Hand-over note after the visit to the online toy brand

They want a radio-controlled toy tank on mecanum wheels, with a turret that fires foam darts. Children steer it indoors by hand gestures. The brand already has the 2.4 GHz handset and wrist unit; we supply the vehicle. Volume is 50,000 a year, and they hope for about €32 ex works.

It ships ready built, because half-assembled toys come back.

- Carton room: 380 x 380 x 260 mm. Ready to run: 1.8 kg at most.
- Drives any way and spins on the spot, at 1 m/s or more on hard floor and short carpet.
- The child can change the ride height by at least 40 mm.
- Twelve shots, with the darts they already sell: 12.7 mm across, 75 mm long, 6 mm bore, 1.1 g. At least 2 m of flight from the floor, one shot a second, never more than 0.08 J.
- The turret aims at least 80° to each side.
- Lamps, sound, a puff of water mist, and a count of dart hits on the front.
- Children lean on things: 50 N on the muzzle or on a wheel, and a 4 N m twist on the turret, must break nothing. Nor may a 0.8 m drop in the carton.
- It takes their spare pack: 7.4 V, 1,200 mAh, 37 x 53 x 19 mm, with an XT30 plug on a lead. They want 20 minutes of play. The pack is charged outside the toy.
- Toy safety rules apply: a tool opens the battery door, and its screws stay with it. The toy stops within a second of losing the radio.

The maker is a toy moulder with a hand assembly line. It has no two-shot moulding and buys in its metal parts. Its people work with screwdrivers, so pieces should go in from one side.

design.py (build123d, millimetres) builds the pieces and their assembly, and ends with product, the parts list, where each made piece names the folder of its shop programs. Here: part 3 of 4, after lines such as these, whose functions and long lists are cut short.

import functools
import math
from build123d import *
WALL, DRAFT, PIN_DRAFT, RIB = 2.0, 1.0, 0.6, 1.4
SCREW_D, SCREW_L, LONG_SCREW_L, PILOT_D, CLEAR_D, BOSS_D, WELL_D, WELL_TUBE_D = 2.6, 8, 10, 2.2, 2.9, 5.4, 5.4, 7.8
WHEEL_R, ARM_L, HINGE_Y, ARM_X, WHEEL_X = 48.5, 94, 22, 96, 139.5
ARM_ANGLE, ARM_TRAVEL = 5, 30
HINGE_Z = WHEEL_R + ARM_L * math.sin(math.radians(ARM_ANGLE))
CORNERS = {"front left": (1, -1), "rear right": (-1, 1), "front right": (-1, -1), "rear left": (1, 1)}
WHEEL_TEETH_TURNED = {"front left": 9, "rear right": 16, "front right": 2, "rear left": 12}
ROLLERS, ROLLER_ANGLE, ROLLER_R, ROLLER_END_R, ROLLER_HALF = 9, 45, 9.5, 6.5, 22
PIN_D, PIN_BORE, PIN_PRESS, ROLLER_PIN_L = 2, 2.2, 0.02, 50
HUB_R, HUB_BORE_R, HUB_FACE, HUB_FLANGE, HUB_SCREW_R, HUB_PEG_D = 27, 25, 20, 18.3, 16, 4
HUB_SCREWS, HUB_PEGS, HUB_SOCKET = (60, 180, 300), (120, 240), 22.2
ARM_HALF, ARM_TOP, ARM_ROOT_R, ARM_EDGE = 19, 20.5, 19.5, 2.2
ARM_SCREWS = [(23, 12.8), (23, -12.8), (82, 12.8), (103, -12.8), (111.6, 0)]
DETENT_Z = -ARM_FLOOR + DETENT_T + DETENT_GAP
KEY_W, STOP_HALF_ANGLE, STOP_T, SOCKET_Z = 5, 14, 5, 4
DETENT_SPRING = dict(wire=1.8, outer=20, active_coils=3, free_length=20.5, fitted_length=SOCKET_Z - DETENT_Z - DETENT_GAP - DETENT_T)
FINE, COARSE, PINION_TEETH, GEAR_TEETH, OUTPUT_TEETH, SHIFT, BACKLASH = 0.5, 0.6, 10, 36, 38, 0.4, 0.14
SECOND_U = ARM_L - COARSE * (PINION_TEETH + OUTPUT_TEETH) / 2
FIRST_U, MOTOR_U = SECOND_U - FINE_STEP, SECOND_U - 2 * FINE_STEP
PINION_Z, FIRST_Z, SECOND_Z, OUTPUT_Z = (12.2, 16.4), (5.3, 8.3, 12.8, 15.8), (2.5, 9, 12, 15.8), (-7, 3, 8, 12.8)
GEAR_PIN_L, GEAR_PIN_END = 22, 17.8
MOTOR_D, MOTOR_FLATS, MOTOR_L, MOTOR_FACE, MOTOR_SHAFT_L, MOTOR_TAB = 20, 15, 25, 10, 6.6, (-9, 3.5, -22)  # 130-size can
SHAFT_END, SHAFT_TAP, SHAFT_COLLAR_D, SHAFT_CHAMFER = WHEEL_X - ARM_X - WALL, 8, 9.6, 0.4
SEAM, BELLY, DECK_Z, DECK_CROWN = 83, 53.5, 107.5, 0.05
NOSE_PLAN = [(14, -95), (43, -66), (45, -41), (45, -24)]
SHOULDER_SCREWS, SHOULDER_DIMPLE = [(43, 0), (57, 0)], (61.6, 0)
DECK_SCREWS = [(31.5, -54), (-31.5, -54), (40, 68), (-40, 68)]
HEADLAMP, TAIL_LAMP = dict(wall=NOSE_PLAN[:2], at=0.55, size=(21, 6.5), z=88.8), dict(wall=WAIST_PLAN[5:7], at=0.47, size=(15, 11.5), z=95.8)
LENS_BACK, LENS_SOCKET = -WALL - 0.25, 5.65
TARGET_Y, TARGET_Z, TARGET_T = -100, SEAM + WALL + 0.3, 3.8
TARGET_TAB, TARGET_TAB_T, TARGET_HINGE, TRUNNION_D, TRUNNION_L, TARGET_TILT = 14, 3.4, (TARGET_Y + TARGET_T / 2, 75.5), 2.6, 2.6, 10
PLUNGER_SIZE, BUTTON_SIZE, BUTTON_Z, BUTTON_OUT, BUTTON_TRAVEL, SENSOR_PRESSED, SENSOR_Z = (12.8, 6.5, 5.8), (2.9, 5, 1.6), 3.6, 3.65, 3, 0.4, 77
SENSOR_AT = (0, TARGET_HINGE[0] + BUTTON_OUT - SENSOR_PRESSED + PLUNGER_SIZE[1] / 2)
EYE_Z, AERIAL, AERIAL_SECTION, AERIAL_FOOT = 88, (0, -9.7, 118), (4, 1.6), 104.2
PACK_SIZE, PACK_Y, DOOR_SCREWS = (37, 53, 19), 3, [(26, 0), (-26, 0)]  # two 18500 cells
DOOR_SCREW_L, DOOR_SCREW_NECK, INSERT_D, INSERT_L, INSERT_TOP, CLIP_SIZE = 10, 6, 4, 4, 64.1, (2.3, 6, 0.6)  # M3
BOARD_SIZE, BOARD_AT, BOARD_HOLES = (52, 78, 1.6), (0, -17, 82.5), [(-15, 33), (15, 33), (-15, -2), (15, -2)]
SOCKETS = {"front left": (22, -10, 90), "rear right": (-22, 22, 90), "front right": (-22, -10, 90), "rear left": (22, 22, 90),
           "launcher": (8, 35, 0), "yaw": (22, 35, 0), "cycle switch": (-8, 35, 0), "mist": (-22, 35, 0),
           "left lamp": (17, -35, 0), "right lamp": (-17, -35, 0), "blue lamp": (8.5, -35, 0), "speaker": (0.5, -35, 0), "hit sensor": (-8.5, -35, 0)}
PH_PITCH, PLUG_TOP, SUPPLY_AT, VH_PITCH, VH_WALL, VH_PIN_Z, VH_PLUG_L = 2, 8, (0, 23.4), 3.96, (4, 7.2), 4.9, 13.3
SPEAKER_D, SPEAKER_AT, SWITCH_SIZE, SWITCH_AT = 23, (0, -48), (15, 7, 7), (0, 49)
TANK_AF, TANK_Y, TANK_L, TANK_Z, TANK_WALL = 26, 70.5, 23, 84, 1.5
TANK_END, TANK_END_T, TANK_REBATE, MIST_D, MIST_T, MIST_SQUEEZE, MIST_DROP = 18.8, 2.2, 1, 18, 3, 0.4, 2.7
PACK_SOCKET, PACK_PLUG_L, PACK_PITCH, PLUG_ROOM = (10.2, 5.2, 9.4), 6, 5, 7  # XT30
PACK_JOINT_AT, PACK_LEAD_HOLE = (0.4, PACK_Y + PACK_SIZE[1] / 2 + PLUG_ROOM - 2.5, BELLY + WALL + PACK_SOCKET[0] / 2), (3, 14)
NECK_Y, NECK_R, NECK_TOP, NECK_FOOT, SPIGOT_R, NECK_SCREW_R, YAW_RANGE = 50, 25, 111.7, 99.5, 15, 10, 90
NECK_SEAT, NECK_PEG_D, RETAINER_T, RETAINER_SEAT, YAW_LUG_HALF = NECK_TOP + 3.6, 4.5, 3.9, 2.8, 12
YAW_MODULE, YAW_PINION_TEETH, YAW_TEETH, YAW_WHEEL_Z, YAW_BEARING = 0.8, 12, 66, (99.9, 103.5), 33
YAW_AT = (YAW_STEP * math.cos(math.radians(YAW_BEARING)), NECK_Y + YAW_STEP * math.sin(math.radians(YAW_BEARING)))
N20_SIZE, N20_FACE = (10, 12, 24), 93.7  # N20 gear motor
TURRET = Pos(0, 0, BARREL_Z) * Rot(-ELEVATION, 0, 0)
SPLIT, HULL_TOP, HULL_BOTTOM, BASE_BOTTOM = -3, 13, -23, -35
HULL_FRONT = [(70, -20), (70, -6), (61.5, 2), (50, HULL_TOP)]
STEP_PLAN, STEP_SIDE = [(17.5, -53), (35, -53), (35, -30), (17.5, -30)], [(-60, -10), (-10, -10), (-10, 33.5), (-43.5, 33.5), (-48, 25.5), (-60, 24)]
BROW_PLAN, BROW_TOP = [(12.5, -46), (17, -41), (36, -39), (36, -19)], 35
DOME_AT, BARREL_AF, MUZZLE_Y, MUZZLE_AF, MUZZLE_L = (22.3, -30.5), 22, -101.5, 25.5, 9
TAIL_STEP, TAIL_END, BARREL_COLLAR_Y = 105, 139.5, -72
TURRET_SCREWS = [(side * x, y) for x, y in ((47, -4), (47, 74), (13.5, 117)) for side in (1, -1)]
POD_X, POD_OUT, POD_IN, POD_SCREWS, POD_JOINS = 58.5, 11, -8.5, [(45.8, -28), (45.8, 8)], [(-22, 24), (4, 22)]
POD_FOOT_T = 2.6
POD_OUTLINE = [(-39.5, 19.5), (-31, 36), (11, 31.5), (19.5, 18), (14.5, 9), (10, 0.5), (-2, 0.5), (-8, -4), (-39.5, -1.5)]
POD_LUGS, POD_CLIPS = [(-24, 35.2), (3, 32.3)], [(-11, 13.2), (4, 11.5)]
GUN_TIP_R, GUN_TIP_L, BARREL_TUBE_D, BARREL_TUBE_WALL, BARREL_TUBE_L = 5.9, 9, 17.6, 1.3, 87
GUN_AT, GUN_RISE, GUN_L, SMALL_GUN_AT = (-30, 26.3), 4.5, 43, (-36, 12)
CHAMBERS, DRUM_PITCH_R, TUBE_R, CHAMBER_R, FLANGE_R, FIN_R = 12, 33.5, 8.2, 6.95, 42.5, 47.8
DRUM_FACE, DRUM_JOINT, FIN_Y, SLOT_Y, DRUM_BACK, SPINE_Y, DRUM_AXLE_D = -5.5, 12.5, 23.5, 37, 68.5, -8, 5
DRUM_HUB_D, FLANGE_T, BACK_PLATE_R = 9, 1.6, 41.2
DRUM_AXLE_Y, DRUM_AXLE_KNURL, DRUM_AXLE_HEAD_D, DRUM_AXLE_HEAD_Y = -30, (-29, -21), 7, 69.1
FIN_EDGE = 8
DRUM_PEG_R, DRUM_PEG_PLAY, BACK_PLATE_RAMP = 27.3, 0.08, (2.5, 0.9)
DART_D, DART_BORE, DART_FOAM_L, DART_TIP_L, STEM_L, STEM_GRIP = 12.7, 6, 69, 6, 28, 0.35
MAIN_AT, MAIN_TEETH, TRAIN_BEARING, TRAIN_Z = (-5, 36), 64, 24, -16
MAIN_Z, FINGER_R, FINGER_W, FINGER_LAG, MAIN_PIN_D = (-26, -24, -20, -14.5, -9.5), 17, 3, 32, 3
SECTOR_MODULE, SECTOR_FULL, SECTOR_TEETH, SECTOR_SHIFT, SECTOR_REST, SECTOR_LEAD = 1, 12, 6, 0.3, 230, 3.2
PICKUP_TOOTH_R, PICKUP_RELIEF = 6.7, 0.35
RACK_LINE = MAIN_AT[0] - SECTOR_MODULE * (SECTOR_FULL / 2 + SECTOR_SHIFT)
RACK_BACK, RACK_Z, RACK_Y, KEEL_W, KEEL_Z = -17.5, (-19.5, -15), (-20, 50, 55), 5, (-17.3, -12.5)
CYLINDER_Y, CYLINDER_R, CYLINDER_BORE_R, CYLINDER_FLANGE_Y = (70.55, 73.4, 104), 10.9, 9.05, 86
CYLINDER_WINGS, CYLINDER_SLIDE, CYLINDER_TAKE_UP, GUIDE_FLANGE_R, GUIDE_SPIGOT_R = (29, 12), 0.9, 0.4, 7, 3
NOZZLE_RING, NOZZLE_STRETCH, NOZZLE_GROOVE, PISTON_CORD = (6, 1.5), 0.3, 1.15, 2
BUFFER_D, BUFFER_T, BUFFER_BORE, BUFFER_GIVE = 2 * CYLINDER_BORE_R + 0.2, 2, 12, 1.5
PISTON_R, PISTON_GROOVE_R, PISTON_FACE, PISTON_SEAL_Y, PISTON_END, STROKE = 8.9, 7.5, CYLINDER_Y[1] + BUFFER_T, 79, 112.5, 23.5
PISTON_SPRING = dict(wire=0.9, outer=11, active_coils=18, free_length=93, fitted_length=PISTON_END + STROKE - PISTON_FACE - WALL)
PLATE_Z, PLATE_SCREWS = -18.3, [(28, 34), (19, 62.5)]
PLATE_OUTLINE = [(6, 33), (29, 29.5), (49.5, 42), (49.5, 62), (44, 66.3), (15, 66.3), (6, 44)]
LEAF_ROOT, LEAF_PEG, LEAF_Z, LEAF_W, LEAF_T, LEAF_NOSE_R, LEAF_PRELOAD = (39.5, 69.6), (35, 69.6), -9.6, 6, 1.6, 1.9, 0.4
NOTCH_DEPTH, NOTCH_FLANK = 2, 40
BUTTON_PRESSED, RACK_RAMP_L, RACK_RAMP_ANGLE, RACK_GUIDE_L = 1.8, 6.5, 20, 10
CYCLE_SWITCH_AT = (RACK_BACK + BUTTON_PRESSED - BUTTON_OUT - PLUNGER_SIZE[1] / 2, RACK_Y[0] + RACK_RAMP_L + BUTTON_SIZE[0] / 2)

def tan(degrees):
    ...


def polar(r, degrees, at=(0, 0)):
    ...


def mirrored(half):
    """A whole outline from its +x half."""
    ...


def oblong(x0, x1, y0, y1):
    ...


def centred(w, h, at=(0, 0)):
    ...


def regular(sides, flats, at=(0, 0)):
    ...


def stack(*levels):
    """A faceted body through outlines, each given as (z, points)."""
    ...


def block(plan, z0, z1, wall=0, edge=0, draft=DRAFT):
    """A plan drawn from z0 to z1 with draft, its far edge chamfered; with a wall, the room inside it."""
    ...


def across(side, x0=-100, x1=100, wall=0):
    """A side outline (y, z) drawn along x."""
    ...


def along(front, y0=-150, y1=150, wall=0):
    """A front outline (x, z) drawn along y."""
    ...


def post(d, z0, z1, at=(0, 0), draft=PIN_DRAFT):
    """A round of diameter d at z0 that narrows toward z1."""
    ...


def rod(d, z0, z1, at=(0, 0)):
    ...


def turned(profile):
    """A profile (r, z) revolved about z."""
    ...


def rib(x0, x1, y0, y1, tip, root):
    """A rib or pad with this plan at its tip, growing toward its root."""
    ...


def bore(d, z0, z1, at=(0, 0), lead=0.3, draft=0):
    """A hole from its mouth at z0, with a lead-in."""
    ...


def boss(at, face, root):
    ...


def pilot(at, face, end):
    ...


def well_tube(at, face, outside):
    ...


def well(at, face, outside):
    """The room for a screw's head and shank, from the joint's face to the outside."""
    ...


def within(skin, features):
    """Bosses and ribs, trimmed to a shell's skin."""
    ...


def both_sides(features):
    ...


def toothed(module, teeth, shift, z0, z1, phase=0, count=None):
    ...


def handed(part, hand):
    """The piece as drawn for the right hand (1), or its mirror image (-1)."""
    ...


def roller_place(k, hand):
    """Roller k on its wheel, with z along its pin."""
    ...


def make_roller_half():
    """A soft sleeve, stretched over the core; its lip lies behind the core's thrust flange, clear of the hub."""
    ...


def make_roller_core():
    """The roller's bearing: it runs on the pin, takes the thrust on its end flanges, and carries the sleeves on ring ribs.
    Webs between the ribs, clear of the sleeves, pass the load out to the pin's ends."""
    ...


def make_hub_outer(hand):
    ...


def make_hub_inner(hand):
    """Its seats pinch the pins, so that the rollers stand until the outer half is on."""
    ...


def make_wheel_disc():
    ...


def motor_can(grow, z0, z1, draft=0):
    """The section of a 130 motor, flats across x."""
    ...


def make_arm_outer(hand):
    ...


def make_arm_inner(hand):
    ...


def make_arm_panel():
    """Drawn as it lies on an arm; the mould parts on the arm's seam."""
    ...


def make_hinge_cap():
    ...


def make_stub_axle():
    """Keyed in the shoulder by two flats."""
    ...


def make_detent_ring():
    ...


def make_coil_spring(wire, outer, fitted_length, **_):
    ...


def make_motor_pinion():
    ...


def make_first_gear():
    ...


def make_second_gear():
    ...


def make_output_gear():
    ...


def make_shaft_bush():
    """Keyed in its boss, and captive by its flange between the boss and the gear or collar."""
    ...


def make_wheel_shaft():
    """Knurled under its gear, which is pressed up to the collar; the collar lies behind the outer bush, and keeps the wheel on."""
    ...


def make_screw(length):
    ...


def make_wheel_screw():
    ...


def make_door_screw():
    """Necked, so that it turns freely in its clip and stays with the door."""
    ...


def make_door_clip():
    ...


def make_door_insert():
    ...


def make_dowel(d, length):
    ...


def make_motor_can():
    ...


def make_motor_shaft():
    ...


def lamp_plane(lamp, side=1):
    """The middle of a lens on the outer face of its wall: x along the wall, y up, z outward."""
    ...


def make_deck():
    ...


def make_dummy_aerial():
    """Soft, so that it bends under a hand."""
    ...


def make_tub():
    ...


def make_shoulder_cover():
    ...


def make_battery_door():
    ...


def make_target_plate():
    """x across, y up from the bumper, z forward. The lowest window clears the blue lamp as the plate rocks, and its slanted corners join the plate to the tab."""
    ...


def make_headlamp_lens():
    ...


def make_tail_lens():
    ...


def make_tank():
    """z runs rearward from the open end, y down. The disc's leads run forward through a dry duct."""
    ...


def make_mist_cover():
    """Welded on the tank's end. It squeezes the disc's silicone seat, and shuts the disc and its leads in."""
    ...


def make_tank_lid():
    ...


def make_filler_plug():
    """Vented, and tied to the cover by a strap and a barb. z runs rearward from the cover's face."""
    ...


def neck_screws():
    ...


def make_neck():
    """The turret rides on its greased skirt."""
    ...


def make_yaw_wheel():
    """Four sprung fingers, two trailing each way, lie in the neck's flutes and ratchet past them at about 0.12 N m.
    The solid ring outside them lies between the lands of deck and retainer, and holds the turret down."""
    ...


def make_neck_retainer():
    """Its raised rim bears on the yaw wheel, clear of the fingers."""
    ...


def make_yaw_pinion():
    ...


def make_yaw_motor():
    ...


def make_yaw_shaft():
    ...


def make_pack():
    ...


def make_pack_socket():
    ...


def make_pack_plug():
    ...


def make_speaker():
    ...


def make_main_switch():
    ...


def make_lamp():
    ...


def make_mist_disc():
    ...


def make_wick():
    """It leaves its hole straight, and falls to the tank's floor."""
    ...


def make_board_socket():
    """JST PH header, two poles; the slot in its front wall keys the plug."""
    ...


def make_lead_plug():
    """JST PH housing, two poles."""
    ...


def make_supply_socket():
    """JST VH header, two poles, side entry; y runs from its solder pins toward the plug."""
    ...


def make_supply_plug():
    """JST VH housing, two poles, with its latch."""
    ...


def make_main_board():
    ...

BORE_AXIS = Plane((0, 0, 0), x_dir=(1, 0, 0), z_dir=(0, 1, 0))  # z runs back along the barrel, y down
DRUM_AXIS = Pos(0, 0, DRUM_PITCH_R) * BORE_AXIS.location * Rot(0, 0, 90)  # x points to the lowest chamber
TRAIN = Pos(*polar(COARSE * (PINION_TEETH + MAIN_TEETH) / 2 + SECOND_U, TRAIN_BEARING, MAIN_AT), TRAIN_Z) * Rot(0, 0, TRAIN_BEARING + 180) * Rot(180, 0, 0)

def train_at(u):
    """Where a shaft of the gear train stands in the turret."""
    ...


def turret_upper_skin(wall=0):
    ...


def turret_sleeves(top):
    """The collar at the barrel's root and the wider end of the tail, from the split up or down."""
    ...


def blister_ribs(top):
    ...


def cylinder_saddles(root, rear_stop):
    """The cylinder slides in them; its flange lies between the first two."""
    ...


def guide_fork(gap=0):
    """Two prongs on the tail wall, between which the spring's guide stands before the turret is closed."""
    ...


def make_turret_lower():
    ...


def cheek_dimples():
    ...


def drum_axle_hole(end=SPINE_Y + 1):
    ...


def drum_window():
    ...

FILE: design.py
def make_turret_upper():
    pod_screws, saddle_r = [(way * x, y) for x, y in POD_SCREWS for way in (1, -1)], CYLINDER_R + 0.15
    with BuildPart() as shell:
        add([turret_upper_skin(), *turret_sleeves(30), *blister_ribs(4.5)])
        add(both_sides([block(oblong(20.2, 32.3, -48.8, -44.3), 24, 32.4, draft=8) & across(STEP_SIDE, wall=-0.8)]))
        add([block(centred(5, 3, (x, -45.3)), 13, BROW_TOP - 1.5) for x in (-9.3, -3.1, 3.1, 9.3)])
        add(both_sides([block(oblong(11, 15.6, y - 1.6, y + 1.6), 7, 17.5, edge=1.2) for y in (88, 95, 102, 109)]))
        add(both_sides([*[post(5, 18, 22.6, (x, -57.5), 15) for x in (26.5, 35)], *[block(centred(2.5, 2, (5, y)), 12, 16.2, edge=0.5) for y in (-82, -74)]]))
        add(both_sides([post(5.4, 30, 36.2, (26, -43), 4), post(6, 45, 46.3, DOME_AT, 30)]))
        add([block(centred(9, 3, (0, y)), 12, z, edge=0.8) for y, z in ((119, 19), (128, 17.2))])
        add(both_sides([block(oblong(50, 59, 28, 62), 2, 12, edge=1) & along(mirrored(HULL_FRONT), wall=-0.9)]))
        add([turret_upper_skin(WALL), drum_window(), *cheek_dimples()], mode=Mode.SUBTRACT)
        # Bosses, saddles and the seats of the drum's axle and the spring's guide
        add(within(turret_upper_skin(1), [*[boss(at, SPLIT, 20 if abs(at[0]) < 20 else HULL_TOP) for at in TURRET_SCREWS], *[boss(at, HULL_TOP - SCREW_L, HULL_TOP) for at in pod_screws],
                                          *cylinder_saddles(25, False),
                                          *[rib(-6, 6, DRUM_AXLE_Y + y, DRUM_AXLE_Y + y + 1.8, DRUM_PITCH_R - 5, 40) for y in (-1.2, 2.4, 6)]]))
        add([*[pilot(at, SPLIT, 5 if abs(at[0]) < 20 else HULL_TOP - WALL) for at in TURRET_SCREWS], *[pilot(at, HULL_TOP, HULL_TOP - SCREW_L) for at in pod_screws]], mode=Mode.SUBTRACT)
        add([BORE_AXIS * rod(2 * saddle_r, 80, 104), block(oblong(-saddle_r, saddle_r, 80, 104), 0, SPLIT, draft=-DRAFT)], mode=Mode.SUBTRACT)
        add([drum_axle_hole(), *guide_fork(0.1), block(centred(GUIDE_FLANGE_R, 2 * WALL, (0, TAIL_END - 1)), SPLIT, GUIDE_SPIGOT_R + 0.05)], mode=Mode.SUBTRACT)
    return shell.part


def make_muzzle():
    """z runs back from its face."""
    with BuildPart() as muzzle:
        add(block(regular(8, MUZZLE_AF), MUZZLE_L, 0, edge=1.2))
        add([block(regular(8, BARREL_AF + 0.1), 2.9, MUZZLE_L, draft=-PIN_DRAFT), stack((0, regular(8, 19.4)), (0.7, regular(8, 18)), (2.9, regular(8, 17.9)))], mode=Mode.SUBTRACT)
    return muzzle.part


def make_barrel_tube():
    with BuildPart() as tube:
        with BuildSketch():
            Circle(BARREL_TUBE_D / 2)
            Circle(BARREL_TUBE_D / 2 - BARREL_TUBE_WALL, mode=Mode.SUBTRACT)
        extrude(amount=BARREL_TUBE_L)
    return tube.part


# ---------------------------------------------------------------- side pods: x runs back, y up, z outward from the guns' axes

def gun_plane(at):
    return Plane((*at, 0), x_dir=(0, 0, 1), z_dir=(*polar(1, 180 - GUN_RISE), 0))


@functools.cache
def pod_skin(top, wall=0):
    plan = POD_OUTLINE if top > 0 else [*POD_OUTLINE[:4], (16.7, HULL_TOP), (-39.5, HULL_TOP)]
    gun = [(0, 0), (3.4, 0), (3.4, 23), (2.7, 24), (2.7, GUN_L), (0, GUN_L)] if wall else [(0, 0), (5.3, 0), (5.3, 24.5), (4.4, 25.5), (4.4, 28), (5, 28.5), (5, 33), (4.4, 33.5), (4.4, GUN_L - 2.6), (2.4, GUN_L - 2), (0, GUN_L - 2)]
    small = [(0, 0), (3.2, 0), (3.2, 19), (2, 20), (2, 25), (2.6, 25.5), (2.6, 30), (1.8, 31), (0, 31)]
    with BuildPart() as skin:
        add(gun_plane(GUN_AT) * turned(gun))
        if not wall:
            add(gun_plane(SMALL_GUN_AT) * turned(small))
        add(block(centred(200, 200), 0, top, draft=0), mode=Mode.INTERSECT)
        add(block(plan, 0, top, wall, 2 if top > 0 else 1.5))
    return skin.part


@functools.cache
def pod_outer():
    with BuildPart() as pod:
        add(pod_skin(POD_OUT))
        add(block([(-35, 20), (-29.6, 32.6), (9.2, 28.6), (15.6, 18.5), (12, 11.5), (-18, 15), (-21, 18.6)], POD_OUT - 0.5, POD_OUT + 0.9, draft=25))
        add([block([(u, 10.5 - k * 0.3), (u + 1.4, 10.4 - k * 0.3), (u + 2, 17.5 - k * 0.3), (u + 0.6, 17.6 - k * 0.3)], POD_OUT - 0.5, POD_OUT + 0.6, draft=10) for k, u in enumerate((-35, -31.5, -28, -24.5))])
        add(block([(-35.5, 1.5), (-35.5, 7.5), (-22, 6), (-19, 9.5), (9.5, 6.5), (8, 3.5), (-3.5, 3.5), (-9, -0.8)], POD_OUT - 0.5, POD_OUT + 0.5, draft=25))
        add([block([(u, z), (u + 1.6, z - 0.2), (u + 7, z + 9), (u + 5.4, z + 9.2)], POD_OUT + 0.9, POD_OUT + 0.2, draft=20) for u, z in ((-17, 16.6), (-10, 15.8), (-3, 15), (4, 14.2))], mode=Mode.SUBTRACT)
        add([block(centred(13, 1, (-28, z)), POD_OUT + 0.5, POD_OUT, draft=15) for z in (2.6, 4.8)], mode=Mode.SUBTRACT)
        add([block(centred(4, 3.4, at), POD_OUT - 0.5, POD_OUT + 1.5, draft=10) for at in POD_CLIPS])
        add([block([(u - 3, z - 1.5), (u + 3, z - 1.5), (u + 1.5, z + 2.6), (u - 1.5, z + 2.6)], 0, 4) for u, z in POD_LUGS])
        add(pod_skin(POD_OUT, WALL), mode=Mode.SUBTRACT)
        # Bosses, and the relief for the hull
        add([boss(at, 0, POD_OUT - WALL) for at in POD_JOINS])
        add([pilot(at, 0, POD_OUT - WALL) for at in POD_JOINS], mode=Mode.SUBTRACT)
        add(across([(-10, -1), (7, -1), (2.4, 3.6), (-10, 3.8)], -45, 25), mode=Mode.SUBTRACT)
    return pod.part


@functools.cache
def pod_inner():
    with BuildPart() as pod:
        add(pod_skin(POD_IN))
        add(pod_skin(POD_IN, WALL), mode=Mode.SUBTRACT)
        # Screw wells and the slotted foot
        add([well_tube(at, 0, POD_IN + 1) for at in POD_JOINS])
        add(block(oblong(POD_SCREWS[0][1] - 4.5, POD_SCREWS[1][1] + 4.5, HULL_TOP, HULL_TOP + POD_FOOT_T), POD_IN + 1.8, POD_SCREWS[0][0] - 3.3 - POD_X, draft=PIN_DRAFT))
        add([well(at, 0, POD_IN) for at in POD_JOINS], mode=Mode.SUBTRACT)
        add([block(centred(CLEAR_D, 5, (y, HULL_TOP + 1)), x + 1.5 - POD_X, -20, draft=-DRAFT) for x, y in POD_SCREWS], mode=Mode.SUBTRACT)
    return pod.part


def make_pod_outer(hand):
    return handed(pod_outer(), hand)


def make_pod_inner(hand):
    return handed(pod_inner(), hand)


def make_gun_tip():
    """z runs forward to its face."""
    with BuildPart() as tip:
        add(turned([(4.8, -GUN_TIP_L), (GUN_TIP_R, -GUN_TIP_L), (GUN_TIP_R - 0.06, -3.6), (GUN_TIP_R - 0.35, -3.3), (GUN_TIP_R - 0.4, -0.6), (4.9, 0), (3.2, 0), (3, -1.9), (4.44, -1.9), (4.52, -8.6)]))
    return tip.part


# ---------------------------------------------------------------- drum: z runs back along its axle

def chamber_bore(z0, z1):
    """One core pin forms a chamber's whole length."""
    return post(2 * (CHAMBER_R - (z0 - DRUM_JOINT) * tan(0.5)), z0, z1, (DRUM_PITCH_R, 0), 0.5)


def drum_tubes(z0, z1, r=TUBE_R):
    """Twelve tubes and the web between them, narrowing from z0."""
    web = post(2 * DRUM_PITCH_R + 3, z0, z1, draft=0.5) - post(2 * DRUM_PITCH_R - 4, z0, z1, draft=-0.5)
    return [web, *[post(2 * r, z0, z1, polar(DRUM_PITCH_R, k * 360 / CHAMBERS), 0.5) for k in range(CHAMBERS)]]


def drum_pegs(z0, z1):
    """Each nests between two tubes."""
    to_tube = math.dist(polar(DRUM_PEG_R, 180 / CHAMBERS), (DRUM_PITCH_R, 0)) - TUBE_R + (DRUM_BACK - FIN_Y) * tan(0.5)
    return [post(2 * (to_tube - DRUM_PEG_PLAY), z0, z1, polar(DRUM_PEG_R, 180 / CHAMBERS + k * 120), 3) for k in range(3)]


def make_drum_front():
    plate, recess_r, floor = DRUM_FACE + FLANGE_T, 17, DRUM_JOINT - WALL
    with BuildPart() as front:
        add([post(2 * FLANGE_R, plate, DRUM_FACE), *drum_tubes(plate, DRUM_JOINT, TUBE_R + 0.25), post(2 * recess_r + 3.4, plate, DRUM_JOINT)])
        add(post(2 * recess_r, DRUM_FACE, floor), mode=Mode.SUBTRACT)
        add(post(DRUM_HUB_D, floor, SPINE_Y + 0.1))
        with PolarLocations(0, 4):
            add(rib(3.5, recess_r + 0.5, -RIB / 2, RIB / 2, 2, floor))
        # Keys into the drum body's web
        add([post(3, DRUM_JOINT, FIN_Y + 1.5, (way * 12, 0)) for way in (1, -1)])
        with PolarLocations(DRUM_PITCH_R, CHAMBERS):
            add(post(2 * CHAMBER_R + 0.4, DRUM_FACE, DRUM_JOINT), mode=Mode.SUBTRACT)
        add(bore(DRUM_AXLE_D + 0.65, DRUM_JOINT, SPINE_Y + 0.1, draft=PIN_DRAFT), mode=Mode.SUBTRACT)
    return front.part


def drum_fin():
    """A ratchet tooth: the finger pushes its straight edge."""
    root, tip = polar(DRUM_PITCH_R + 5, -FIN_EDGE), polar(FIN_R, -FIN_EDGE)
    back = [tip, polar(FIN_R - 1.6, 2), polar(FIN_R - 7.5, 10.5)]
    rim = Wire([Edge.make_three_point_arc(*back), *Wire.make_polygon([back[-1], (DRUM_PITCH_R + 3, 4), root, tip], close=False).edges()])
    return Solid.extrude(Face(rim).moved(Pos(0, 0, FIN_Y)), (0, 0, 1.6))


def chamber_slot():
    """Shows the dart, and flares toward the rear."""
    flare = Wire([Edge.make_three_point_arc((0, 2.7, DRUM_BACK - 7), (0, 3.6, DRUM_BACK - 2.6), (0, 6, DRUM_BACK)), Edge.make_line((0, 6, DRUM_BACK), (0, -6, DRUM_BACK)),
                  Edge.make_three_point_arc((0, -6, DRUM_BACK), (0, -3.6, DRUM_BACK - 2.6), (0, -2.7, DRUM_BACK - 7)),
                  *Wire.make_polygon([(0, -2.7, DRUM_BACK - 7), (0, -2.2, SLOT_Y), (0, 2.2, SLOT_Y), (0, 2.7, DRUM_BACK - 7)], close=False).edges()])
    return Solid.extrude(Face(flare).moved(Pos(DRUM_PITCH_R + 2.2, 0)), (8, 0, 0))


def make_drum_body():
    with BuildPart() as drum:
        add([*drum_tubes(FIN_Y, DRUM_JOINT), *drum_tubes(FIN_Y, DRUM_BACK)])
        add([rod(2 * DRUM_PITCH_R, FIN_Y, FIN_Y + 1.6), post(DRUM_HUB_D, FIN_Y, FIN_Y + 8)])
        with PolarLocations(0, CHAMBERS):
            add(drum_fin())
            add([chamber_bore(DRUM_JOINT, DRUM_BACK), chamber_slot()], mode=Mode.SUBTRACT)
        add([bore(DRUM_AXLE_D + 0.45, FIN_Y, FIN_Y + 8, draft=PIN_DRAFT), *[bore(2.86, FIN_Y, FIN_Y + 1.6, (way * 12, 0)) for way in (1, -1)]], mode=Mode.SUBTRACT)
    return drum.part


def make_drum_back():
    """Each dart is stretched over a hollow stem, so that the slots needn't seal. As the drum is lowered, its ramped rim pushes the nozzle back."""
    end, (ramp_r, ramp_z), notch_half = DRUM_BACK + WALL, BACK_PLATE_RAMP, (NOTCH_DEPTH + 1) / tan(NOTCH_FLANK)
    with BuildPart() as back:
        add(turned([(0, DRUM_BACK), (BACK_PLATE_R, DRUM_BACK), (BACK_PLATE_R, end - ramp_z), (BACK_PLATE_R - ramp_r, end), (0, end)]))
        add([post(DRUM_HUB_D + 1, DRUM_BACK, DRUM_BACK - 6), *drum_pegs(DRUM_BACK, DRUM_BACK - 4)])
        with PolarLocations(DRUM_PITCH_R, CHAMBERS):
            add(post(DART_BORE + STEM_GRIP, DRUM_BACK, DRUM_BACK - STEM_L, draft=0.5))
            add(post(3.9, end, DRUM_BACK - STEM_L, draft=0.5), mode=Mode.SUBTRACT)
        with PolarLocations(BACK_PLATE_R, CHAMBERS, 180 / CHAMBERS):
            add(block([(-NOTCH_DEPTH, 0), (1, -notch_half), (1, notch_half)], DRUM_BACK, end, draft=0), mode=Mode.SUBTRACT)
        add([bore(DRUM_AXLE_D + 0.38, DRUM_AXLE_HEAD_Y - 0.2, DRUM_BACK - 6, draft=PIN_DRAFT), rod(DRUM_AXLE_HEAD_D + 0.6, DRUM_AXLE_HEAD_Y - 0.2, end)], mode=Mode.SUBTRACT)
    return back.part


def make_drum_axle():
    """Knurled into the upper shell."""
    r, head_r, end = DRUM_AXLE_D / 2, DRUM_AXLE_HEAD_D / 2, DRUM_BACK + WALL
    with BuildPart() as axle:
        add(turned([(0, DRUM_AXLE_Y), (r - 0.3, DRUM_AXLE_Y), (r, DRUM_AXLE_Y + 0.6), (r, DRUM_AXLE_HEAD_Y), (head_r, DRUM_AXLE_HEAD_Y), (head_r, end), (0, end)]))
    return axle.part


def make_dart_foam():
    with BuildPart() as foam:
        with BuildSketch():
            Circle(DART_D / 2)
            Circle(DART_BORE / 2, mode=Mode.SUBTRACT)
        extrude(amount=DART_FOAM_L)
    return foam.part


def make_dart_tip():
    """z runs back from the foam's front end."""
    with BuildPart() as tip:
        with BuildSketch(Plane.XZ):
            with BuildLine():
                nose = ThreePointArc((0, -DART_TIP_L), (3.6, 0.7 - DART_TIP_L), (6.2, 2.4 - DART_TIP_L))
                Polyline(nose @ 1, (DART_D / 2, 0), (DART_BORE / 2, 0), (DART_BORE / 2 - 0.1, 5), (1.9, 5), (1.8, 3 - DART_TIP_L), (0, 3 - DART_TIP_L), nose @ 0)
            make_face()
        revolve(axis=Axis.Z)
    return tip.part


# ---------------------------------------------------------------- launcher

FINGER_REST = SECTOR_REST + (SECTOR_TEETH - 1) * 360 / SECTOR_FULL + FINGER_LAG


def finger_window():
    """Lets the mould reach the underside of the finger."""
    return Rot(0, 0, FINGER_REST) * block(oblong(4.6, FINGER_R + 0.1, -FINGER_W / 2 - 0.15, FINGER_W / 2 + 0.15), MAIN_Z[3], MAIN_Z[1], draft=-PIN_DRAFT)

def make_main_gear():
    """Wheel, sector pinion and index finger in one, greased. It turns clockwise from above: it picks up the rack at 21 degrees,
    moves the drum on from 90 to 187, and lets the rack go at 245. The sector's first tooth is short, so that it meets the rack flank on flank."""
    foot, low, high, sector_top, top = MAIN_Z
    pickup = block([(0, 0), *[polar(10, SECTOR_REST + way * 180 / SECTOR_FULL) for way in (-1, 1)]], high, sector_top, draft=0)
    with BuildPart() as gear:
        add(toothed(COARSE, MAIN_TEETH, -SHIFT, low, high, TRAIN_BEARING + 180 / MAIN_TEETH))
        add(post(33, low, low + 1.6, draft=5), mode=Mode.SUBTRACT)
        add([post(7.4, low + 1.6, foot), toothed(SECTOR_MODULE, SECTOR_FULL, SECTOR_SHIFT, high, sector_top, SECTOR_REST, SECTOR_TEETH), post(7.4, sector_top, top)])
        add(pickup - rod(2 * PICKUP_TOOTH_R, high, sector_top), mode=Mode.SUBTRACT)
        # The finger's leading corner is square, so that it enters between two fins well before it meets one.
        add(Rot(0, 0, FINGER_REST) * block([(2, -FINGER_W / 2), (FINGER_R, -FINGER_W / 2), (FINGER_R, 0.5), (FINGER_R - 1, FINGER_W / 2), (2, FINGER_W / 2)], sector_top, top))
        add([finger_window(), *[bore(MAIN_PIN_D + 0.38, end, high, draft=PIN_DRAFT) for end in (foot, top)]], mode=Mode.SUBTRACT)
    return gear.part


def rack_blank(top):
    """The rack, from its back to x = top, with draft toward the back. The ramp on its nose presses the cycle switch from the side, and runs on past it."""
    nose = RACK_Y[0]
    plan = [(RACK_BACK, 150), (RACK_BACK, nose + RACK_RAMP_L), (RACK_BACK + RACK_RAMP_L * tan(RACK_RAMP_ANGLE), nose), (top, nose - 1), (top, 150)]
    return Plane.YZ * block(oblong(nose, RACK_Y[2], *RACK_Z), 0, RACK_BACK, draft=0.5) & block(plan, -30, 0, draft=0)


def piston_bore(end=PISTON_END):
    return BORE_AXIS * post(11.6, PISTON_FACE + WALL, end, draft=-PIN_DRAFT)


def make_piston():
    """The keel runs forward under the cylinder to the rack."""
    face, pitch, root, tip = PISTON_FACE, math.pi * SECTOR_MODULE, RACK_LINE - 1.25 * SECTOR_MODULE, RACK_LINE + SECTOR_MODULE
    riser, (_, crank, heel) = CYLINDER_Y[2] + BUFFER_GIVE, RACK_Y
    keel = [(crank, RACK_Z[0]), (heel, RACK_Z[0]), (heel + 1.5, KEEL_Z[0]), (PISTON_END, KEEL_Z[0]), (PISTON_END, -7), (riser, -7), (riser, KEEL_Z[1], 1.4),
            (heel + 2, KEEL_Z[1]), (heel - 1.4, RACK_Z[1]), (crank, RACK_Z[1])]
    with BuildPart() as piston:
        add(BORE_AXIS * turned([(0, face), (PISTON_R - 0.6, face), (PISTON_R, face + 0.6), (PISTON_R, PISTON_SEAL_Y - 1.35), (PISTON_GROOVE_R, PISTON_SEAL_Y - 1.3), (PISTON_GROOVE_R, PISTON_SEAL_Y + 1.3),
                                (PISTON_R, PISTON_SEAL_Y + 1.35), (PISTON_R, PISTON_END), (0, PISTON_END)]))
        add([Plane.YZ * block(keel, 0, way * KEEL_W / 2, draft=0.5) for way in (1, -1)])
        add([rack_blank(root), rack_blank(0) & block(oblong(-30, 0, crank, 60), -30, 0, draft=-0.01)])
        half = lambda x: pitch / 4 - 0.04 - (x - RACK_LINE) * tan(20)
        for k in range(SECTOR_TEETH):
            # The second tooth's corner is relieved, for the sector's first tooth to pass.
            y = MAIN_AT[1] - SECTOR_LEAD + (0.5 - k) * pitch
            corner = [(tip, y + half(tip) - PICKUP_RELIEF), (tip - PICKUP_RELIEF, y + half(tip - PICKUP_RELIEF))] if k == 1 else [(tip, y + half(tip))]
            add(block([(root, y - half(root)), (tip, y - half(tip)), *corner, (root, y + half(root))], *RACK_Z, draft=0) & rack_blank(0))
        add(piston_bore(), mode=Mode.SUBTRACT)
    return piston.part


def make_piston_buffer():
    """A soft ring in the cylinder's end; an empty shot squeezes it by about 1."""
    with BuildPart() as buffer:
        with BuildSketch():
            Circle(BUFFER_D / 2)
            Circle(BUFFER_BORE / 2, mode=Mode.SUBTRACT)
        extrude(amount=BUFFER_T)
    return buffer.part


def make_cylinder():
    """z runs back along the bore. It floats: the piston's seal drags it clear of the drum for the index, and spring and air press it on again for the shot."""
    nose, face, end = CYLINDER_Y
    with BuildPart() as cylinder:
        add([post(2 * CYLINDER_R, CYLINDER_FLANGE_Y, nose, draft=0.5), post(2 * CYLINDER_R, CYLINDER_FLANGE_Y, end, draft=0.5)])
        add(block(centred(*CYLINDER_WINGS), CYLINDER_FLANGE_Y, CYLINDER_FLANGE_Y + WALL))
        mouth = CYLINDER_BORE_R + (end - face) * tan(0.5)
        add(turned([(0, nose), (2, nose), (2, face), (CYLINDER_BORE_R, face), (mouth, end - 1), (mouth + 0.4, end), (0, end)]), mode=Mode.SUBTRACT)
        ring_r = (NOZZLE_RING[0] + NOZZLE_STRETCH) / 2
        add(turned([(ring_r, nose), (ring_r + 2.05, nose), (ring_r + 2, nose + NOZZLE_GROOVE), (ring_r + 0.04, nose + NOZZLE_GROOVE)]), mode=Mode.SUBTRACT)
    return cylinder.part


def make_spring_guide():
    """z runs back from the spring's seat."""
    with BuildPart() as guide:
        add(turned([(0, -24), (3.4, -24), (4.1, -22.5), (4.35, 0), (GUIDE_FLANGE_R, 0), (GUIDE_FLANGE_R, 1.3), (GUIDE_SPIGOT_R, 1.3), (GUIDE_SPIGOT_R, 3.4), (1.9, 3.4), (1.65, -22), (0, -22)]))
    return guide.part


def motor_pocket():
    return TRAIN * Pos(MOTOR_U, 0) * motor_can(0.05, MOTOR_FACE - MOTOR_L - 0.05, TRAIN_Z - PLATE_Z + 7, -PIN_DRAFT)


def make_gear_plate():
    """Holds the launcher's motor and the upper ends of the gear pins."""
    motor, top = TRAIN * Pos(MOTOR_U, 0), PLATE_Z + WALL
    low, lid = TRAIN_Z - PLATE_Z, MOTOR_FACE - MOTOR_L - 0.05
    pins, pin_end = [train_at(u) for u in (FIRST_U, SECOND_U)], TRAIN_Z - GEAR_PIN_END + GEAR_PIN_L
    with BuildPart() as plate:
        add(block(PLATE_OUTLINE, PLATE_Z, top))
        add([motor * motor_can(1.7, low, -9, PIN_DRAFT), (motor * motor_can(1.7, low, lid - 1.5, PIN_DRAFT)) & (motor * block(oblong(-15, 0, -15, 15), low, -20))])
        add([*[post(5, top, pin_end + 1.3, at) for at in (*pins, train_at(FIRST_U - 1.8))], post(5, PLATE_Z, TRAIN_Z - FIRST_Z[0] + 0.2, pins[0]), post(3, PLATE_Z, MAIN_Z[2] + 0.3, (9.5, 36))])
        add([motor_pocket(), motor * motor_can(0.8, low, low - 1.2, 30), motor * block(oblong(-10.5, 2, -5.5, 5.5), low, -20, draft=-DRAFT)], mode=Mode.SUBTRACT)
        for at, z in zip(pins, (FIRST_Z[0], SECOND_Z[0])):
            add(bore(PIN_D + 0.05, TRAIN_Z - z + 0.2, pin_end + 0.1, at, 0.5), mode=Mode.SUBTRACT)
        add([rod(CLEAR_D, PLATE_Z, top, at) for at in PLATE_SCREWS], mode=Mode.SUBTRACT)
    return plate.part


def make_drum_detent():
    """A leaf whose nose lies in a notch of the drum's back plate, and centres the lowest chamber. The drum draws the nose away from the root."""
    x, drop = polar(BACK_PLATE_R - NOTCH_DEPTH + LEAF_NOSE_R / math.cos(math.radians(NOTCH_FLANK)), 90 - 180 / CHAMBERS)
    (root_x, y), z = LEAF_ROOT, DRUM_PITCH_R - drop + LEAF_PRELOAD
    with BuildPart() as leaf:
        add(block(oblong(x - 2.4, root_x + 3, y - LEAF_W / 2, y + LEAF_W / 2), LEAF_Z, LEAF_Z + LEAF_T))
        nose = along([(x - LEAF_NOSE_R - 0.1, LEAF_Z + 1), (x + LEAF_NOSE_R + 0.1, LEAF_Z + 1), (x + LEAF_NOSE_R, z), (x - LEAF_NOSE_R, z)]) + BORE_AXIS * rod(2 * LEAF_NOSE_R, 0, 100, (x, -z))
        add(nose & block(oblong(0, 30, DRUM_BACK + 0.1, CYLINDER_Y[0] - CYLINDER_TAKE_UP), LEAF_Z, 5))
        add([rod(d, LEAF_Z, LEAF_Z + LEAF_T, at) for d, at in ((CLEAR_D, LEAF_ROOT), (2.15, LEAF_PEG))], mode=Mode.SUBTRACT)
    return leaf.part


def make_plunger_switch():
    w, d, h = PLUNGER_SIZE
    with BuildPart() as switch:
        Box(w, d, h, align=(Align.CENTER, Align.CENTER, Align.MIN))
        with Locations((0, d / 2 - 2, BUTTON_Z)):
            Box(BUTTON_SIZE[0] + 0.1, 4.8, BUTTON_SIZE[2] + 0.1, mode=Mode.SUBTRACT)
        with Locations((-4, -d / 2 - 1.5, 4.4), (4, -d / 2 - 1.5, 4.4)):
            Box(0.9, 3, 0.5)
    return switch.part


def make_switch_button():
    """Its tip lies on the origin."""
    with BuildPart() as button:
        Box(*BUTTON_SIZE, align=(Align.CENTER, Align.MAX, Align.CENTER))
    return button.part


def make_o_ring(bore_d, cord):
    with BuildPart() as ring:
        Torus((bore_d + cord) / 2, cord / 2)
    return ring.part


# ---------------------------------------------------------------- places

FLIP = Rot(180, 0, 0)
HANDS = {corner: sx * sy for corner, (sx, sy) in CORNERS.items()}


def hinge_place(corner, angle):
    sx, sy = CORNERS[corner]
    return Plane((sx * ARM_X, sy * HINGE_Y, HINGE_Z), x_dir=(0, sy, -tan(angle)), z_dir=(sx, 0, 0)).location


ARMS = {corner: hinge_place(corner, ARM_ANGLE) for corner in CORNERS}
UPRIGHT_ARMS = {corner: arm if HANDS[corner] > 0 else arm * FLIP for corner, arm in ARMS.items()}
SHAFTS = {corner: arm * Pos(ARM_L, 0) * Rot(0, 0, WHEEL_TEETH_TURNED[corner] * 360 / OUTPUT_TEETH) for corner, arm in ARMS.items()}
WHEELS = {corner: shaft * Pos(0, 0, WHEEL_X - ARM_X) for corner, shaft in SHAFTS.items()}
ROLLER_PLACES = [wheel * roller_place(k, HANDS[corner]) for corner, wheel in WHEELS.items() for k in range(ROLLERS)]
GEARBOXES = [*ARMS.values(), TURRET * TRAIN]
SHOULDERS = [Rot(0, 0, 0), Rot(0, 0, 180)]
PODS = {hand: TURRET * Plane((hand * POD_X, 0, 0), x_dir=(0, 1, 0), z_dir=(hand, 0, 0)).location for hand in (1, -1)}
BORE, DRUM = TURRET * BORE_AXIS.location, TURRET * DRUM_AXIS
DARTS = [DRUM * Pos(*polar(DRUM_PITCH_R, k * 360 / CHAMBERS), DRUM_BACK - DART_FOAM_L) for k in range(CHAMBERS)]
TANK = Pos(0, TANK_Y, TANK_Z) * BORE_AXIS.location
HEADLAMPS, TAIL_LAMPS = ([lamp_plane(lamp, side).location for side in (1, -1)] for lamp in (HEADLAMP, TAIL_LAMP))
EYE = Plane((0, NOSE_PLAN[0][1] + WALL + 0.15, EYE_Z), x_dir=(1, 0, 0), z_dir=(0, -1, 0)).location
SENSOR = Pos(*SENSOR_AT, SENSOR_Z) * Rot(0, 0, 180)
SENSOR_BUTTON = Pos(0, TARGET_HINGE[0], SENSOR_Z + BUTTON_Z) * Rot(0, 0, 180)
PACK_JOINT = Plane(PACK_JOINT_AT, x_dir=(0, 0, 1), z_dir=(-1, 0, 0)).location
CYCLE_SWITCH = TURRET * Pos(*CYCLE_SWITCH_AT, HULL_BOTTOM + WALL) * Rot(0, 0, -90)
BUTTON = CYCLE_SWITCH * Pos(0, PLUNGER_SIZE[1] / 2 + BUTTON_OUT - BUTTON_PRESSED, BUTTON_Z)
BOARD = Pos(*BOARD_AT)
SUPPLY = BOARD * Pos(*SUPPLY_AT, BOARD_SIZE[2])
SOCKET_PLACES = {name: BOARD * Pos(x, y, BOARD_SIZE[2]) * Rot(0, 0, turn) * Pos(0, -0.55) for name, (x, y, turn) in SOCKETS.items()}


def of_hand(places, hand):
    return [place for corner, place in places.items() if HANDS[corner] == hand]


if __name__ == "__main__":
    screw, roller_core, roller_half, roller_pin, gear_pin = make_screw(SCREW_L), make_roller_core(), make_roller_half(), make_dowel(PIN_D, ROLLER_PIN_L), make_dowel(PIN_D, GEAR_PIN_L)
    hub_outer, hub_inner, arm_outer, arm_inner = ({hand: make(hand) for hand in (1, -1)} for make in (make_hub_outer, make_hub_inner, make_arm_outer, make_arm_inner))
    disc, wheel_screw, panel, cap, axle, ring = make_wheel_disc(), make_wheel_screw(), make_arm_panel(), make_hinge_cap(), make_stub_axle(), make_detent_ring()
    can, motor_shaft, pinion, first_gear, second_gear = make_motor_can(), make_motor_shaft(), make_motor_pinion(), make_first_gear(), make_second_gear()
    output_gear, bush, wheel_shaft, detent_spring, cover = make_output_gear(), make_shaft_bush(), make_wheel_shaft(), make_coil_spring(**DETENT_SPRING), make_shoulder_cover()
    head_lens, tail_lens, lamp, gun_tip, dart_foam, dart_tip = make_headlamp_lens(), make_tail_lens(), make_lamp(), make_gun_tip(), make_dart_foam(), make_dart_tip()
    socket, plug, long_screw = make_board_socket(), make_lead_plug(), make_screw(LONG_SCREW_L)
    switch, button, door_screw, door_clip, door_insert = make_plunger_switch(), make_switch_button(), make_door_screw(), make_door_clip(), make_door_insert()
    assembly = Compound(children=[
        Pos() * make_tub(),  # Tub-1
        Pos() * make_deck(),  # Deck-1
        *[side * cover for side in SHOULDERS],  # Shoulder cover
        *[side * Pos(*at, HINGE_Z - WALL) * FLIP * screw for side in SHOULDERS for at in SHOULDER_SCREWS],  # Shoulder screw
        *[Pos(*at, SEAM - WALL) * FLIP * screw for at in DECK_SCREWS],  # Deck screw
        Pos(0, TARGET_Y, TARGET_Z) * Rot(90, 0, 0) * make_target_plate(),  # Target plate-1
        *[place * head_lens for place in HEADLAMPS],  # Headlamp lens
        *[place * tail_lens for place in TAIL_LAMPS],  # Tail lens
        *[place * Pos(0, 0, -LENS_SOCKET - 1) * lamp for place in HEADLAMPS],  # Amber lamp
        EYE * Pos(0, 0, -1) * lamp,  # Blue lamp-1
        SENSOR * switch,  # Hit sensor-1
        SENSOR_BUTTON * button,  # Hit sensor button-1
        Pos(*AERIAL[:2], AERIAL_FOOT) * make_dummy_aerial(),  # Dummy aerial-1
        Pos(0, PACK_Y, BELLY + WALL) * make_pack(),  # Battery pack-1
        PACK_JOINT * Pos(0, 0, PACK_SOCKET[2]) * make_pack_socket(),  # Pack socket-1
        PACK_JOINT * make_pack_plug(),  # Pack plug-1
        Pos(0, 0, BELLY) * make_battery_door(),  # Battery door-1
        *[Pos(*at, BELLY) * FLIP * door_screw for at in DOOR_SCREWS],  # Door screw
        *[Pos(*at, BELLY + WALL) * door_clip for at in DOOR_SCREWS],  # Door clip
        *[Pos(*at, INSERT_TOP) * door_insert for at in DOOR_SCREWS],  # Door insert
        BOARD * make_main_board(),  # Main board-1
        *[BOARD * Pos(*at, BOARD_SIZE[2]) * screw for at in BOARD_HOLES],  # Board screw
        *[place * socket for place in SOCKET_PLACES.values()],  # Board socket
        *[place * plug for place in SOCKET_PLACES.values()],  # Lead plug
        SUPPLY * make_supply_socket(),  # Supply socket-1
        SUPPLY * make_supply_plug(),  # Supply plug-1
        Pos(*SPEAKER_AT, BELLY + WALL) * make_speaker(),  # Speaker-1
        Pos(*SWITCH_AT, BELLY + WALL) * make_main_switch(),  # Main switch-1
        TANK * make_tank(),  # Tank-1
        TANK * make_tank_lid(),  # Tank lid-1
        TANK * Pos(0, MIST_DROP, TANK_END) * make_wick(),  # Wick-1
        TANK * Pos(0, MIST_DROP, TANK_END) * make_mist_disc(),  # Mist disc-1
        TANK * make_mist_cover(),  # Mist cover-1
        TANK * Pos(0, 0, TANK_L) * make_filler_plug(),  # Filler plug-1

        *[hinge_place(corner, 0) * axle for corner in CORNERS],  # Stub axle
        *[arm * Pos(0, 0, DETENT_Z) * ring for arm in ARMS.values()],  # Detent ring
        *[arm * Pos(0, 0, SOCKET_Z - DETENT_SPRING["fitted_length"]) * detent_spring for arm in ARMS.values()],  # Detent spring
        *[arm * arm_inner[-1] for arm in of_hand(ARMS, -1)],  # Arm inner shell LH
        *[arm * arm_inner[1] for arm in of_hand(ARMS, 1)],  # Arm inner shell RH
        *[arm * arm_outer[-1] for arm in of_hand(ARMS, -1)],  # Arm outer shell LH
        *[arm * arm_outer[1] for arm in of_hand(ARMS, 1)],  # Arm outer shell RH
        *[arm * Pos(u, HANDS[corner] * v, -WALL) * FLIP * screw for corner, arm in ARMS.items() for u, v in ARM_SCREWS],  # Arm screw
        *[arm * panel for arm in UPRIGHT_ARMS.values()],  # Arm panel
        *[arm * Pos(0, 0, ARM_HALF) * cap for arm in ARMS.values()],  # Hinge cap
        *[box * Pos(MOTOR_U, 0, MOTOR_FACE) * can for box in GEARBOXES],  # Motor can
        *[box * Pos(MOTOR_U, 0, MOTOR_FACE) * motor_shaft for box in GEARBOXES],  # Motor rotor
        *[box * Pos(MOTOR_U, 0, PINION_Z[0]) * pinion for box in GEARBOXES],  # Motor pinion
        *[box * Pos(FIRST_U, 0) * first_gear for box in GEARBOXES],  # First gear
        *[box * Pos(SECOND_U, 0) * second_gear for box in GEARBOXES],  # Second gear
        *[box * Pos(u, 0, GEAR_PIN_END - GEAR_PIN_L) * gear_pin for box in GEARBOXES for u in (FIRST_U, SECOND_U)],  # Gear pin
        *[shaft * output_gear for shaft in SHAFTS.values()],  # Output gear
        *[arm * seat * bush for arm in ARMS.values() for seat in (Pos(ARM_L, 0, OUTPUT_Z[0] - 0.2) * FLIP, Pos(ARM_L, 0, OUTPUT_Z[3] + 0.2))],  # Shaft bush
        *[shaft * Rot(0, 0, 30) * wheel_shaft for shaft in SHAFTS.values()],  # Wheel shaft

        *[wheel * FLIP * hub_inner[-1] for wheel in of_hand(WHEELS, -1)],  # Hub inner half LH
        *[wheel * FLIP * hub_inner[1] for wheel in of_hand(WHEELS, 1)],  # Hub inner half RH
        *[wheel * hub_outer[-1] for wheel in of_hand(WHEELS, -1)],  # Hub outer half LH
        *[wheel * hub_outer[1] for wheel in of_hand(WHEELS, 1)],  # Hub outer half RH
        *[wheel * Pos(*polar(HUB_SCREW_R, a), -WALL) * FLIP * screw for wheel in WHEELS.values() for a in HUB_SCREWS],  # Hub screw
        *[wheel * Pos(0, 0, 2 * WALL) * wheel_screw for wheel in WHEELS.values()],  # Wheel screw
        *[wheel * disc for wheel in WHEELS.values()],  # Wheel disc
        *[place * Pos(0, 0, -ROLLER_PIN_L / 2) * roller_pin for place in ROLLER_PLACES],  # Roller pin
        *[place * roller_core for place in ROLLER_PLACES],  # Roller core
        *[place * end * roller_half for place in ROLLER_PLACES for end in (Pos(), FLIP)],  # Roller half

        Pos(*YAW_AT, N20_FACE) * make_yaw_motor(),  # Yaw motor-1
        Pos(*YAW_AT, N20_FACE) * make_yaw_shaft(),  # Yaw motor shaft-1
        Pos(*YAW_AT, YAW_WHEEL_Z[0] - 0.2) * make_yaw_pinion(),  # Yaw pinion-1
        Pos(0, NECK_Y, YAW_WHEEL_Z[0]) * make_yaw_wheel(),  # Yaw wheel-1
        Pos(0, NECK_Y) * make_neck(),  # Neck-1
        Pos(0, NECK_Y, NECK_FOOT) * make_neck_retainer(),  # Neck retainer-1
        *[Pos(0, NECK_Y) * Pos(*at, NECK_SEAT) * long_screw for at in neck_screws()],  # Neck screw
        *[Pos(0, NECK_Y) * Pos(*at, NECK_FOOT - RETAINER_SEAT) * FLIP * screw for at in neck_screws()],  # Retainer screw

        TURRET * make_turret_lower(),  # Turret lower shell-1
        TURRET * make_turret_upper(),  # Turret upper shell-1
        *[TURRET * Pos(*at, SPLIT - WALL) * FLIP * screw for at in TURRET_SCREWS],  # Turret screw
        BORE * Pos(0, 0, MUZZLE_Y) * make_muzzle(),  # Muzzle-1
        BORE * Pos(0, 0, MUZZLE_Y + 6) * make_barrel_tube(),  # Barrel tube-1
        PODS[1] * make_pod_outer(1),  # Pod outer shell left-1
        PODS[-1] * make_pod_outer(-1),  # Pod outer shell right-1
        PODS[1] * make_pod_inner(1),  # Pod inner shell left-1
        PODS[-1] * make_pod_inner(-1),  # Pod inner shell right-1
        *[pod * Pos(u, hand * v, -WALL) * FLIP * screw for hand, pod in PODS.items() for u, v in POD_JOINS],  # Pod screw
        *[TURRET * Pos(hand * x, y, HULL_TOP + POD_FOOT_T) * screw for hand in PODS for x, y in POD_SCREWS],  # Pod foot screw
        *[TURRET * Plane.YZ.offset(hand * POD_X).location * gun_plane(GUN_AT).location * Pos(0, 0, GUN_L) * gun_tip for hand in PODS],  # Gun tip
        DRUM * make_drum_front(),  # Drum front-1
        DRUM * make_drum_body(),  # Drum body-1
        DRUM * make_drum_back(),  # Drum back plate-1
        DRUM * make_drum_axle(),  # Drum axle-1
        *[place * dart_foam for place in DARTS],  # Dart foam
        *[place * dart_tip for place in DARTS],  # Dart tip
        TURRET * make_drum_detent(),  # Drum detent-1
        TURRET * make_gear_plate(),  # Gear plate-1
        *[TURRET * Pos(*at, z) * screw for at, z in [*[(at, PLATE_Z + WALL) for at in PLATE_SCREWS], (LEAF_ROOT, LEAF_Z + LEAF_T)]],  # Launcher screw
        TURRET * Pos(*MAIN_AT) * make_main_gear(),  # Main gear-1
        TURRET * Pos(*MAIN_AT, BASE_BOTTOM + WALL - 0.5) * make_dowel(MAIN_PIN_D, 24),  # Main pin-1
        TURRET * make_piston(),  # Piston-1
        BORE * Pos(0, 0, PISTON_SEAL_Y) * make_o_ring(2 * PISTON_GROOVE_R, PISTON_CORD),  # Piston seal-1
        BORE * make_cylinder(),  # Cylinder-1
        BORE * Pos(0, 0, CYLINDER_Y[1]) * make_piston_buffer(),  # Piston buffer-1
        BORE * Pos(0, 0, CYLINDER_Y[0] + NOZZLE_GROOVE - NOZZLE_RING[1] / 2) * make_o_ring(*NOZZLE_RING),  # Nozzle seal-1
        BORE * Pos(0, 0, PISTON_FACE + WALL) * make_coil_spring(**PISTON_SPRING),  # Piston spring-1
        BORE * Pos(0, 0, PISTON_END + STROKE) * make_spring_guide(),  # Spring guide-1
        CYCLE_SWITCH * switch,  # Cycle switch-1
        BUTTON * button,  # Cycle switch button-1
    ])

    # ------------------------------------------------------------ the product

    def copies(name, count, first=1):
        return [f"{name}-{k}" for k in range(first, first + count)]

    def spot(place, *at):
        return [round(v, 3) for v in (place * Pos(*at)).position]

    def way(place, *direction):
        return [round(v, 5) for v in (place * Pos(*direction)).position - place.position]

    def made(material, finish, *names, **more):
        return {name: {"folder": name.lower().replace(" ", "_"), "material": material, "finish": finish, **more} for name in names}

    def hinge(name, on, place, **more):
        return {"name": name, "type": "hinge", "on": on, "moves": name, "at": spot(place, 0, 0, 0), "axis": way(place, 0, 0, 1), **more}

    def put(names, place=Pos(), direction=(0, 0, 1), travel=45):
        return {"put": names if isinstance(names, list) else [names], "from": way(place, *direction), "travel": travel}

    DOWN, AHEAD, BEHIND = (0, 0, -1), (0, -1, 0), (0, 1, 0)
    MOTOR = "brushed DC motor 130 size, 7.4 V, 16000 rpm, 9.1 mNm and 2.5 A at stall, with knurled shaft and suppression capacitor"
    YAW_MOTOR = "N20 gear motor 298:1, 7.4 V, 55 rpm, 0.4 A at stall"
    pieces = {
        **made("ABS", "black plastic", "Tub", "Deck", "Shoulder cover", "Target plate", "Battery door", "Arm inner shell LH", "Arm inner shell RH", "Arm outer shell LH",
               "Arm outer shell RH", "Arm panel", "Hinge cap", "Hub inner half LH", "Hub inner half RH", "Hub outer half LH", "Hub outer half RH", "Neck",
               "Turret lower shell", "Turret upper shell", "Barrel tube", "Pod outer shell left", "Pod outer shell right", "Pod inner shell left", "Pod inner shell right",
               "Drum front", "Drum body", "Drum back plate", "Gear plate", "Cylinder"),
        **made("ABS", "#2458c8 plastic", "Muzzle"),
        **made("ABS", "#c4c6c8 plastic", "Gun tip", "Tank", "Tank lid", "Mist cover"),
        **made("PC", "#9a9ea6 plastic", "Wheel disc"),
        **made("PC", "clear", "Headlamp lens", "Tail lens"),
        **made("TPE", "black rubber", "Roller half", "Dummy aerial"),
        **made("PP", "black plastic", "Roller core"),
        **made("acetal (POM)", "white plastic", "Detent ring", "Motor pinion", "Second gear", "Yaw wheel", "Neck retainer", "Piston", "Spring guide"),
        **made("acetal (POM)", "black plastic", "Shaft bush"),
        **made("acetal (POM)", "black plastic", "Drum detent", flexible=True),
        **made("PA6", "white plastic", "First gear", "Output gear", "Yaw pinion", "Main gear"),
        **made("PA6-GF30", "black plastic", "Stub axle"),
        **made("silicone", "white plastic", "Filler plug", "Piston buffer"),
        **made("foam", "#e6d820 plastic", "Dart foam"),
        **made("rubber", "#e8341c plastic", "Dart tip"),
        **made("spring steel", "steel", "Detent spring", "Piston spring"),
        **made("cold-heading steel C10C", "zinc steel", "Wheel shaft", threads=[{"male": False, "d": 3, "pitch": 0.5, "from": [0, 0, SHAFT_END], "to": [0, 0, SHAFT_END - SHAFT_TAP]}]),
        **made("cold-heading steel C10C", "zinc steel", "Drum axle"),
        **made("FR4", "green plastic", "Main board"),
        **{f"{use} screw": {"bought": f"TAPPING {SCREW_D}x{LONG_SCREW_L if use == 'Neck' else SCREW_L}", "finish": "blackened steel"}
           for use in ("Shoulder", "Deck", "Board", "Arm", "Hub", "Neck", "Retainer", "Turret", "Pod", "Pod foot", "Launcher")},
        "Wheel screw": {"bought": "ISO7045 M3x12 with locking patch", "finish": "blackened steel"},
        "Door screw": {"bought": f"captive pan head screw M3 x {DOOR_SCREW_L}, necked", "finish": "blackened steel", "material": "steel", "grams": 0.8,
                       "threads": [{"male": True, "d": 3, "pitch": 0.5, "from": [0, 0, -DOOR_SCREW_NECK], "to": [0, 0, -DOOR_SCREW_L]}]},
        "Door clip": {"bought": f"DIN6799 {CLIP_SIZE[0]}"},
        "Door insert": {"bought": f"INSERT M3x{INSERT_L}"},
        "Roller pin": {"bought": f"ISO2338 {PIN_D}x{ROLLER_PIN_L}"},
        "Gear pin": {"bought": f"ISO2338 {PIN_D}x{GEAR_PIN_L}"},
        "Main pin": {"bought": f"ISO2338 {MAIN_PIN_D}x24"},
        # Both rings are greased: the piston's drags with 2 to 3.5 N, against the spring's 12 to 20. A dart of 1.1 g leaves at 11 m/s, with 0.07 J.
        **{name: {"bought": f"O-ring {bore_d:g} x {cord}, silicone, 40 Shore A", "finish": "red rubber", "material": "silicone", "grams": grams}
           for name, bore_d, cord, grams in (("Piston seal", 2 * PISTON_GROOVE_R, PISTON_CORD, 0.2), ("Nozzle seal", *NOZZLE_RING, 0.05))},
        "Amber lamp": {"bought": "LED 3", "finish": "#ffa020 plastic"},
        "Blue lamp": {"bought": "LED 3", "finish": "#3050ff plastic"},
        "Motor can": {"bought": MOTOR, "finish": "zinc steel", "material": "steel", "grams": 17},
        "Motor rotor": {"bought": MOTOR, "finish": "steel", "material": "steel", "grams": 0.8},
        "Yaw motor": {"bought": YAW_MOTOR, "finish": "brass", "material": "steel", "grams": 9},
        "Yaw motor shaft": {"bought": YAW_MOTOR, "finish": "steel", "material": "steel", "grams": 1},
        "Battery pack": {"bought": "lithium-ion pack 7.4 V 1200 mAh, two 18500 cells, with protection circuit, thermistor and leads", "finish": "#3070c0 plastic", "material": "plastic", "grams": 70},
        **{f"Pack {part}": {"bought": f"XT30 {part}, keyed, 2 poles, 15 A", "finish": "yellow plastic", "material": "plastic", "grams": 1} for part in ("socket", "plug")},
        **{name: {"bought": f"JST PH {kind}, 2 poles, 2 mm pitch, 2 A", "finish": "white plastic", "material": "plastic", "grams": 0.2}
           for name, kind in (("Board socket", "header"), ("Lead plug", "plug"))},
